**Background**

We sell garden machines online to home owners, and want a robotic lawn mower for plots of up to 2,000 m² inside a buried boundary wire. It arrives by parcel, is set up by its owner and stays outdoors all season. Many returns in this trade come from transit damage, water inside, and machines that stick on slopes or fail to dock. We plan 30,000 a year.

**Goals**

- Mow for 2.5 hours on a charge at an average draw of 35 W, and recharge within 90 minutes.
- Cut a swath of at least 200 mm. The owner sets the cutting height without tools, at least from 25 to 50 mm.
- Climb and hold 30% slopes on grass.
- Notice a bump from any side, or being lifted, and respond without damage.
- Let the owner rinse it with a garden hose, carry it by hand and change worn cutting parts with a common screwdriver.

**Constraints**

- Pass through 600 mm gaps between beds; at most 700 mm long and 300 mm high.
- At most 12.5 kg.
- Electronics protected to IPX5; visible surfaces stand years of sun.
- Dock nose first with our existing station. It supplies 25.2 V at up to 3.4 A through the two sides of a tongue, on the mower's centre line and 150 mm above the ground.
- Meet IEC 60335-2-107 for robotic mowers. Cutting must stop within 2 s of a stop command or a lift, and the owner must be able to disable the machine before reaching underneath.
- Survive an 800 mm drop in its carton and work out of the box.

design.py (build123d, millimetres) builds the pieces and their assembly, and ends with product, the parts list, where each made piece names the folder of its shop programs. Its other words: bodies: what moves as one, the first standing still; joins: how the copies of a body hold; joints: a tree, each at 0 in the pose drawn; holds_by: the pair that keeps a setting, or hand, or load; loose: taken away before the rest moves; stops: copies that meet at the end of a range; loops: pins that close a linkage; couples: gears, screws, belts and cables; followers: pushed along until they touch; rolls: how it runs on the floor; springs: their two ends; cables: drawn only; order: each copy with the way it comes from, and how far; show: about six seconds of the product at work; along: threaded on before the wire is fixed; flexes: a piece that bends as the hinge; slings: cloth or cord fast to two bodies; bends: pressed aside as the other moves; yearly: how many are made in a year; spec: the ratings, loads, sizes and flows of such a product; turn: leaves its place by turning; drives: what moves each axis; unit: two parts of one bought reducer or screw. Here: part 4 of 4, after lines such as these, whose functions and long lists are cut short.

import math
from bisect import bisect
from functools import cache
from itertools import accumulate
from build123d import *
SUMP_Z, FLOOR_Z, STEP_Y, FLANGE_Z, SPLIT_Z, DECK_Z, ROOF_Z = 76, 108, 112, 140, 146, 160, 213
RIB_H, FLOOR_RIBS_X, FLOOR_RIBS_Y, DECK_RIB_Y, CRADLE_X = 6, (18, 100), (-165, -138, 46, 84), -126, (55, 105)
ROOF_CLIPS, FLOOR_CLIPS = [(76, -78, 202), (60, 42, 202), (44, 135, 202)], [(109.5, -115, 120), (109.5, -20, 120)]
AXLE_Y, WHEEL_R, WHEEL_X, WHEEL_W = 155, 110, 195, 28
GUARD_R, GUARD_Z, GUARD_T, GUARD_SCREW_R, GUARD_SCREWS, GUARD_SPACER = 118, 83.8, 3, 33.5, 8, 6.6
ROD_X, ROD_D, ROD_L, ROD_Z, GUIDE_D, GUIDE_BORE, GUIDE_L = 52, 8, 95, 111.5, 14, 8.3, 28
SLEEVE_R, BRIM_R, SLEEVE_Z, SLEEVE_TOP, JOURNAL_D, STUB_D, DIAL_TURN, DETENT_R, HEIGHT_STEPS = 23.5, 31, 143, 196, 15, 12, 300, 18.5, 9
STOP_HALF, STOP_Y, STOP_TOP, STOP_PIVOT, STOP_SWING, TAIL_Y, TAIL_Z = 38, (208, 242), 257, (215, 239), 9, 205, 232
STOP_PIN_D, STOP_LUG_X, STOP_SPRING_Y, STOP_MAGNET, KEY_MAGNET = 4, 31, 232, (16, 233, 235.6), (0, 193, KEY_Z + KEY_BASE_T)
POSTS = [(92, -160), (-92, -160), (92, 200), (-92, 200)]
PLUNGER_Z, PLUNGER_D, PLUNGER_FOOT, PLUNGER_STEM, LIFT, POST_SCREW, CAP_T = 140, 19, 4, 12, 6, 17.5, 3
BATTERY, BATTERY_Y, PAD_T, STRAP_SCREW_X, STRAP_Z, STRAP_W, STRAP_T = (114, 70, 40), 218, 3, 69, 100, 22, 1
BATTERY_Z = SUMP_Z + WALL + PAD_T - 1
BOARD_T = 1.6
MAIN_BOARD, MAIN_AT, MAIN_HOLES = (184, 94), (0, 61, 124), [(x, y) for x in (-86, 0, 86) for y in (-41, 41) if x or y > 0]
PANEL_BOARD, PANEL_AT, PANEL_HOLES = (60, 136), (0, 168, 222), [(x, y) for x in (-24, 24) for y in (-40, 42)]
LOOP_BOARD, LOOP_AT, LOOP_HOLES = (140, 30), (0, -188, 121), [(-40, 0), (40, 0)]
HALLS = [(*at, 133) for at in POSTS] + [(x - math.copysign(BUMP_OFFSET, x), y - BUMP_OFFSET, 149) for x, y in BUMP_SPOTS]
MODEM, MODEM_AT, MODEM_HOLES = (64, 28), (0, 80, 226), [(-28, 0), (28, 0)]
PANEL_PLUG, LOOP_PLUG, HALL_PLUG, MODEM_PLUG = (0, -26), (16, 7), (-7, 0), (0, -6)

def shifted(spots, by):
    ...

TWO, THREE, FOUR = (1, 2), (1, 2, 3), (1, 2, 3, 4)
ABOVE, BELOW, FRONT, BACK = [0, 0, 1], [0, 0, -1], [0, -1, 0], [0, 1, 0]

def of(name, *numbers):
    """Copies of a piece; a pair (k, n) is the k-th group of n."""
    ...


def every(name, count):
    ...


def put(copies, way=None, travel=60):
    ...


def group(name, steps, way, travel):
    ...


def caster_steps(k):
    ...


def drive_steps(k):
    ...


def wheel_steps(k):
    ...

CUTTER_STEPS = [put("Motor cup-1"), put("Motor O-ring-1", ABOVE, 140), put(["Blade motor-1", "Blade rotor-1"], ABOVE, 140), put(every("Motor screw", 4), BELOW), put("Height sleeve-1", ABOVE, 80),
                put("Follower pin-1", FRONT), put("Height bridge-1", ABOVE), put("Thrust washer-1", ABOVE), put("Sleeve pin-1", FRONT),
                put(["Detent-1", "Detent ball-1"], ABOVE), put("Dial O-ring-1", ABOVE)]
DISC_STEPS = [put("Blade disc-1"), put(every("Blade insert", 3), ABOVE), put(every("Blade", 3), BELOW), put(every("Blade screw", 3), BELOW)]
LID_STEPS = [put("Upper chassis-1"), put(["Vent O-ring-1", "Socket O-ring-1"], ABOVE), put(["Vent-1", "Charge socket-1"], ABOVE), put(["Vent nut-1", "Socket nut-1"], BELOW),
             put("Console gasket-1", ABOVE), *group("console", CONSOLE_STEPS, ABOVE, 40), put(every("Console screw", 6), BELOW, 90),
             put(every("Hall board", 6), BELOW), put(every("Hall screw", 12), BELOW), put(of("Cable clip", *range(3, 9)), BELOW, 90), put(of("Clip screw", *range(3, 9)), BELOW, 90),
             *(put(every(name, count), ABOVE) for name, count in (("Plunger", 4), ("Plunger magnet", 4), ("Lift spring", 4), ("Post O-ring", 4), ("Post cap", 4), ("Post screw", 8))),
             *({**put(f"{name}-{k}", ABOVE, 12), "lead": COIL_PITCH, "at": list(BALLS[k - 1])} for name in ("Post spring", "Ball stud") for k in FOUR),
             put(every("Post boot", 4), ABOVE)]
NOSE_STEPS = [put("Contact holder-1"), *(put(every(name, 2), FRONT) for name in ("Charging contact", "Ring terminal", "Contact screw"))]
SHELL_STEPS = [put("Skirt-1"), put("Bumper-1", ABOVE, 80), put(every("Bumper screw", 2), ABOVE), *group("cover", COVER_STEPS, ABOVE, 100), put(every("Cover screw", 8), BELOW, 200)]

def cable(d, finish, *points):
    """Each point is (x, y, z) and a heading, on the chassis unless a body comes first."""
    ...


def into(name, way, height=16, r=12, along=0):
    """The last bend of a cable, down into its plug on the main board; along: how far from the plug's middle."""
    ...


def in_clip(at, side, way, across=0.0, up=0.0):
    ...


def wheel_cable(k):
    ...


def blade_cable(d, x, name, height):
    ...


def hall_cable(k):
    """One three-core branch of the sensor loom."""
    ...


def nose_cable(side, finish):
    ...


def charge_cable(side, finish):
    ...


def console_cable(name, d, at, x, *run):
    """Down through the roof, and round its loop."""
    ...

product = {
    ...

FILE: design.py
    "stops": [*({"joint": "height dial", "at": at, "between": ["Height sleeve-1", "Height bridge-1"]} for at in (0, DIAL_TURN)),
              *({"joint": "stop key", "at": at, "between": ["Stop key-1", "Console-1"]} for at in (0, STOP_SWING)),
              {"joint": "lift", "at": 0, "between": ["Plunger-1", "Upper chassis-1"]}, {"joint": "lift", "at": LIFT, "between": ["Plunger-1", "Post cap-1"]}],
    "bends": [[f"Buffer-{k}", "Upper chassis-1"] for k in TWO],
    "springs": [*({"copy": f"Lift spring-{k}", "from": ["plungers", [*POSTS[k - 1], PLUNGER_Z + PLUNGER_FOOT]], "to": ["chassis", [*POSTS[k - 1], DECK_Z]]} for k in FOUR),
                {"copy": "Stop spring-1", "from": ["chassis", [0, STOP_SPRING_Y, TAIL_Z]], "to": ["stop key", [0, STOP_SPRING_Y, STOP_TOP - 4]]}],
    # rubber bellows, which fold and never come taut
    "slings": [["Bellows-1", "chassis", "cutter"], *([f"Post boot-{k}", "chassis", f"post {k}"] for k in FOUR)],
    "drives": [*({"joint": f"wheel {k}", "by": [f"Wheel motor-{k}", f"Wheel rotor-{k}"], "rated": 3.5, "peak": 7, "speed": 200, "brake": True} for k in TWO),
               {"joint": "blade disc", "by": ["Blade motor-1", "Blade rotor-1"], "rated": 0.2, "peak": 0.3, "speed": 16800, "brake": False}],
    "rolls": {"along": FRONT, "wheels": [*([f"wheel {k}", f"Tread-{k}"] for k in TWO), *([f"caster wheel {k}", *of("Caster half", (k, 2))] for k in TWO)]},
    # Rails: 21.6 V from the battery through a 10 A fuse and the main switch, a FET that the safety key's magnet turns on by a reed switch
    #   (9.5 A peak; with the key out it opens after 3 s, and nothing draws on the pack). 25.2 V 3.4 A from the station through the two
    #   contacts, the sealed plug, a 5 A fuse, the charge FET, a shunt and a blocking diode; the controller charges between 0 and 45 C,
    #   and ends at 0.2 A. 5 V 1 A from the step-down converter, which the station feeds too, for the modem and the motors' Hall
    #   sensors; 12 V 0.1 A for the drivers' gates; 3.3 V 0.3 A for the controller, the tilt sensor and the small boards.
    # Wheel motors: a three-phase driver each, limited to 2.4 A, by a ten-core cable (phases 0.34 mm2) and a 3 A plug. Two of the cores
    #   carry the pulse that sets or frees the latching brake; the controller sets both brakes once the wheels stand, before the main switch opens.
    # Blade motor (3 A): a third driver, limited to 4.5 A, by three cores of 0.75 mm2 and a 10 A plug; its Hall sensors have their own lead.
    #   The controller reads each driver's shunt, fault and heat outputs. Braking is electrical.
    # Stop key (two linear Hall sensors: 8 mT at rest, 16 pressed, good from 4 to 11) and safety key (a Hall switch): on the panel board
    #   with the four lamps, by the panel cable. Any press, a lost magnet, a pulled key or an open core at once bars the high sides of all
    #   three drivers, without the controller; the low sides brake (the disc stands in 0.9 s). A latch on the panel board keeps it so until
    #   the safety key is raised and pushed home again.
    # Lift sensors under all four posts, collision sensors under the shell's two magnets: a Hall board each, on one loom with one plug.
    # Wire pickups: the loop board, a four-core cable.
    # The lid's leads lie in clips under the roof, and their slack hangs over the main board, clear of the seal and the cutter. No plug
    #   fits another's socket, but for the two wheel motors', whose leads don't reach across.
    "cables": [
        cable(5, "red", ((0, BATTERY_Y - BATTERY[1] / 2, BATTERY_Z + 30), FRONT), ((0, AXLE_Y - 5, MAIN_AT[2] + 10), (0, -1, 0.9)), *into("battery", FRONT, 26, 15)),
        *(wheel_cable(k) for k in TWO), blade_cable(5, -2, "blade", 50), blade_cable(3.4, 2.6, "blade hall", 40),
        nose_cable(-1, "red"), nose_cable(1, "black"), charge_cable(-1, "red"), charge_cable(1, "black"),
        cable(3.4, "grey", ((*shifted([LOOP_PLUG], LOOP_AT)[0], LOOP_AT[2] + BOARD_T), ABOVE), ((LOOP_PLUG[0] + 14, LOOP_AT[1] + 20, FLANGE_Z - 2), (1, 1, 0)),
              ((ROD_X + 10, DECK_RIB_Y - 8, FLANGE_Z - 12), (1, 0.2, -0.2)), *(in_clip(at, 1, BACK) for at in FLOOR_CLIPS), *into("loop", (-1, 0, 0), 18)),
        *(hall_cable(k) for k in range(1, len(HALLS) + 1)),
        console_cable("panel", 4, (*shifted([PANEL_PLUG], PANEL_AT)[0], PANEL_AT[2]), -9, ((-9, PANEL_AT[1] + PANEL_PLUG[1] - 12, ROOF_Z + 3), (0, -1, -0.3))),
        console_cable("modem", 3, (*shifted([MODEM_PLUG], MODEM_AT)[0], MODEM_AT[2] - 4), 4),
    ],
    "order": [
        put("Lower chassis-1"), *(step for k in TWO for step in caster_steps(k) + drive_steps(k)),
        put(every("Guide rod", 2), ABOVE), *group("cutter", CUTTER_STEPS, ABOVE, 160), put("Bellows-1", BELOW), put("Bellows clamp-1", BELOW), put(every("Clamp screw", 8), BELOW),
        put("Blade hub-1", BELOW), put("Spindle washer-1", BELOW), put("Spindle screw-1", BELOW), put("Set screw-1", [1, 0, 0], 20),
        put("Guard-1", BELOW), put(every("Guard screw", GUARD_SCREWS), BELOW),
        put(["Main board-1", "Loop board-1", "Battery pad-1", "Seal cord-1"], ABOVE, 90), put(every("Board screw", 7), ABOVE),
        put(every("Cable clip", 2), ABOVE), put(every("Clip screw", 2), ABOVE), put("Battery-1", ABOVE, 90),
        put("Battery strap-1", ABOVE), put(every("Strap screw", 2), ABOVE), *group("lid", LID_STEPS, ABOVE, 130), put(every("Chassis screw", 8), ABOVE),
        *group("nose", NOSE_STEPS, ABOVE, 60), put(every("Nose screw", 2), ABOVE), put("Charge plug-1", ABOVE),
        put("Dial-1", ABOVE), put("Dial screw-1", ABOVE), put("Dial cap-1", ABOVE), *(step for k in TWO for step in wheel_steps(k)),
        *group("disc", DISC_STEPS, BELOW, 50), put(every("Disc screw", 3), BELOW), *group("shell", SHELL_STEPS, ABOVE, 220),
        *group("safety key", [put("Safety key-1"), put("Key magnet-1", BELOW), put("Key base-1", BELOW)], ABOVE, 40),
    ],
    "show": [
        {"move": {"height dial": 225}, "seconds": 1.2},
        {"move": {"roll": 350, "blade disc": -1440}, "seconds": 2, "steady": True},
        {"move": {"bump 1": 10, "blade disc": -1800}, "seconds": 0.4},
        {"move": {"bump 1": 0, "roll": 150, "swivel 1": 180, "swivel 2": 180, "blade disc": -2880}, "seconds": 1.4},
        {"move": {"stop key": STOP_SWING, "blade disc": -3060}, "seconds": 0.5},
        {"move": {"stop key": 0, "lift": 5}, "seconds": 0.5},
    ],
    "spec": {"size": [620, 500, 260], "grams": 11000, "volts": 21.6, "watts": 35, "run_hours": 2.5, "ip": 5},  # IPX5
}
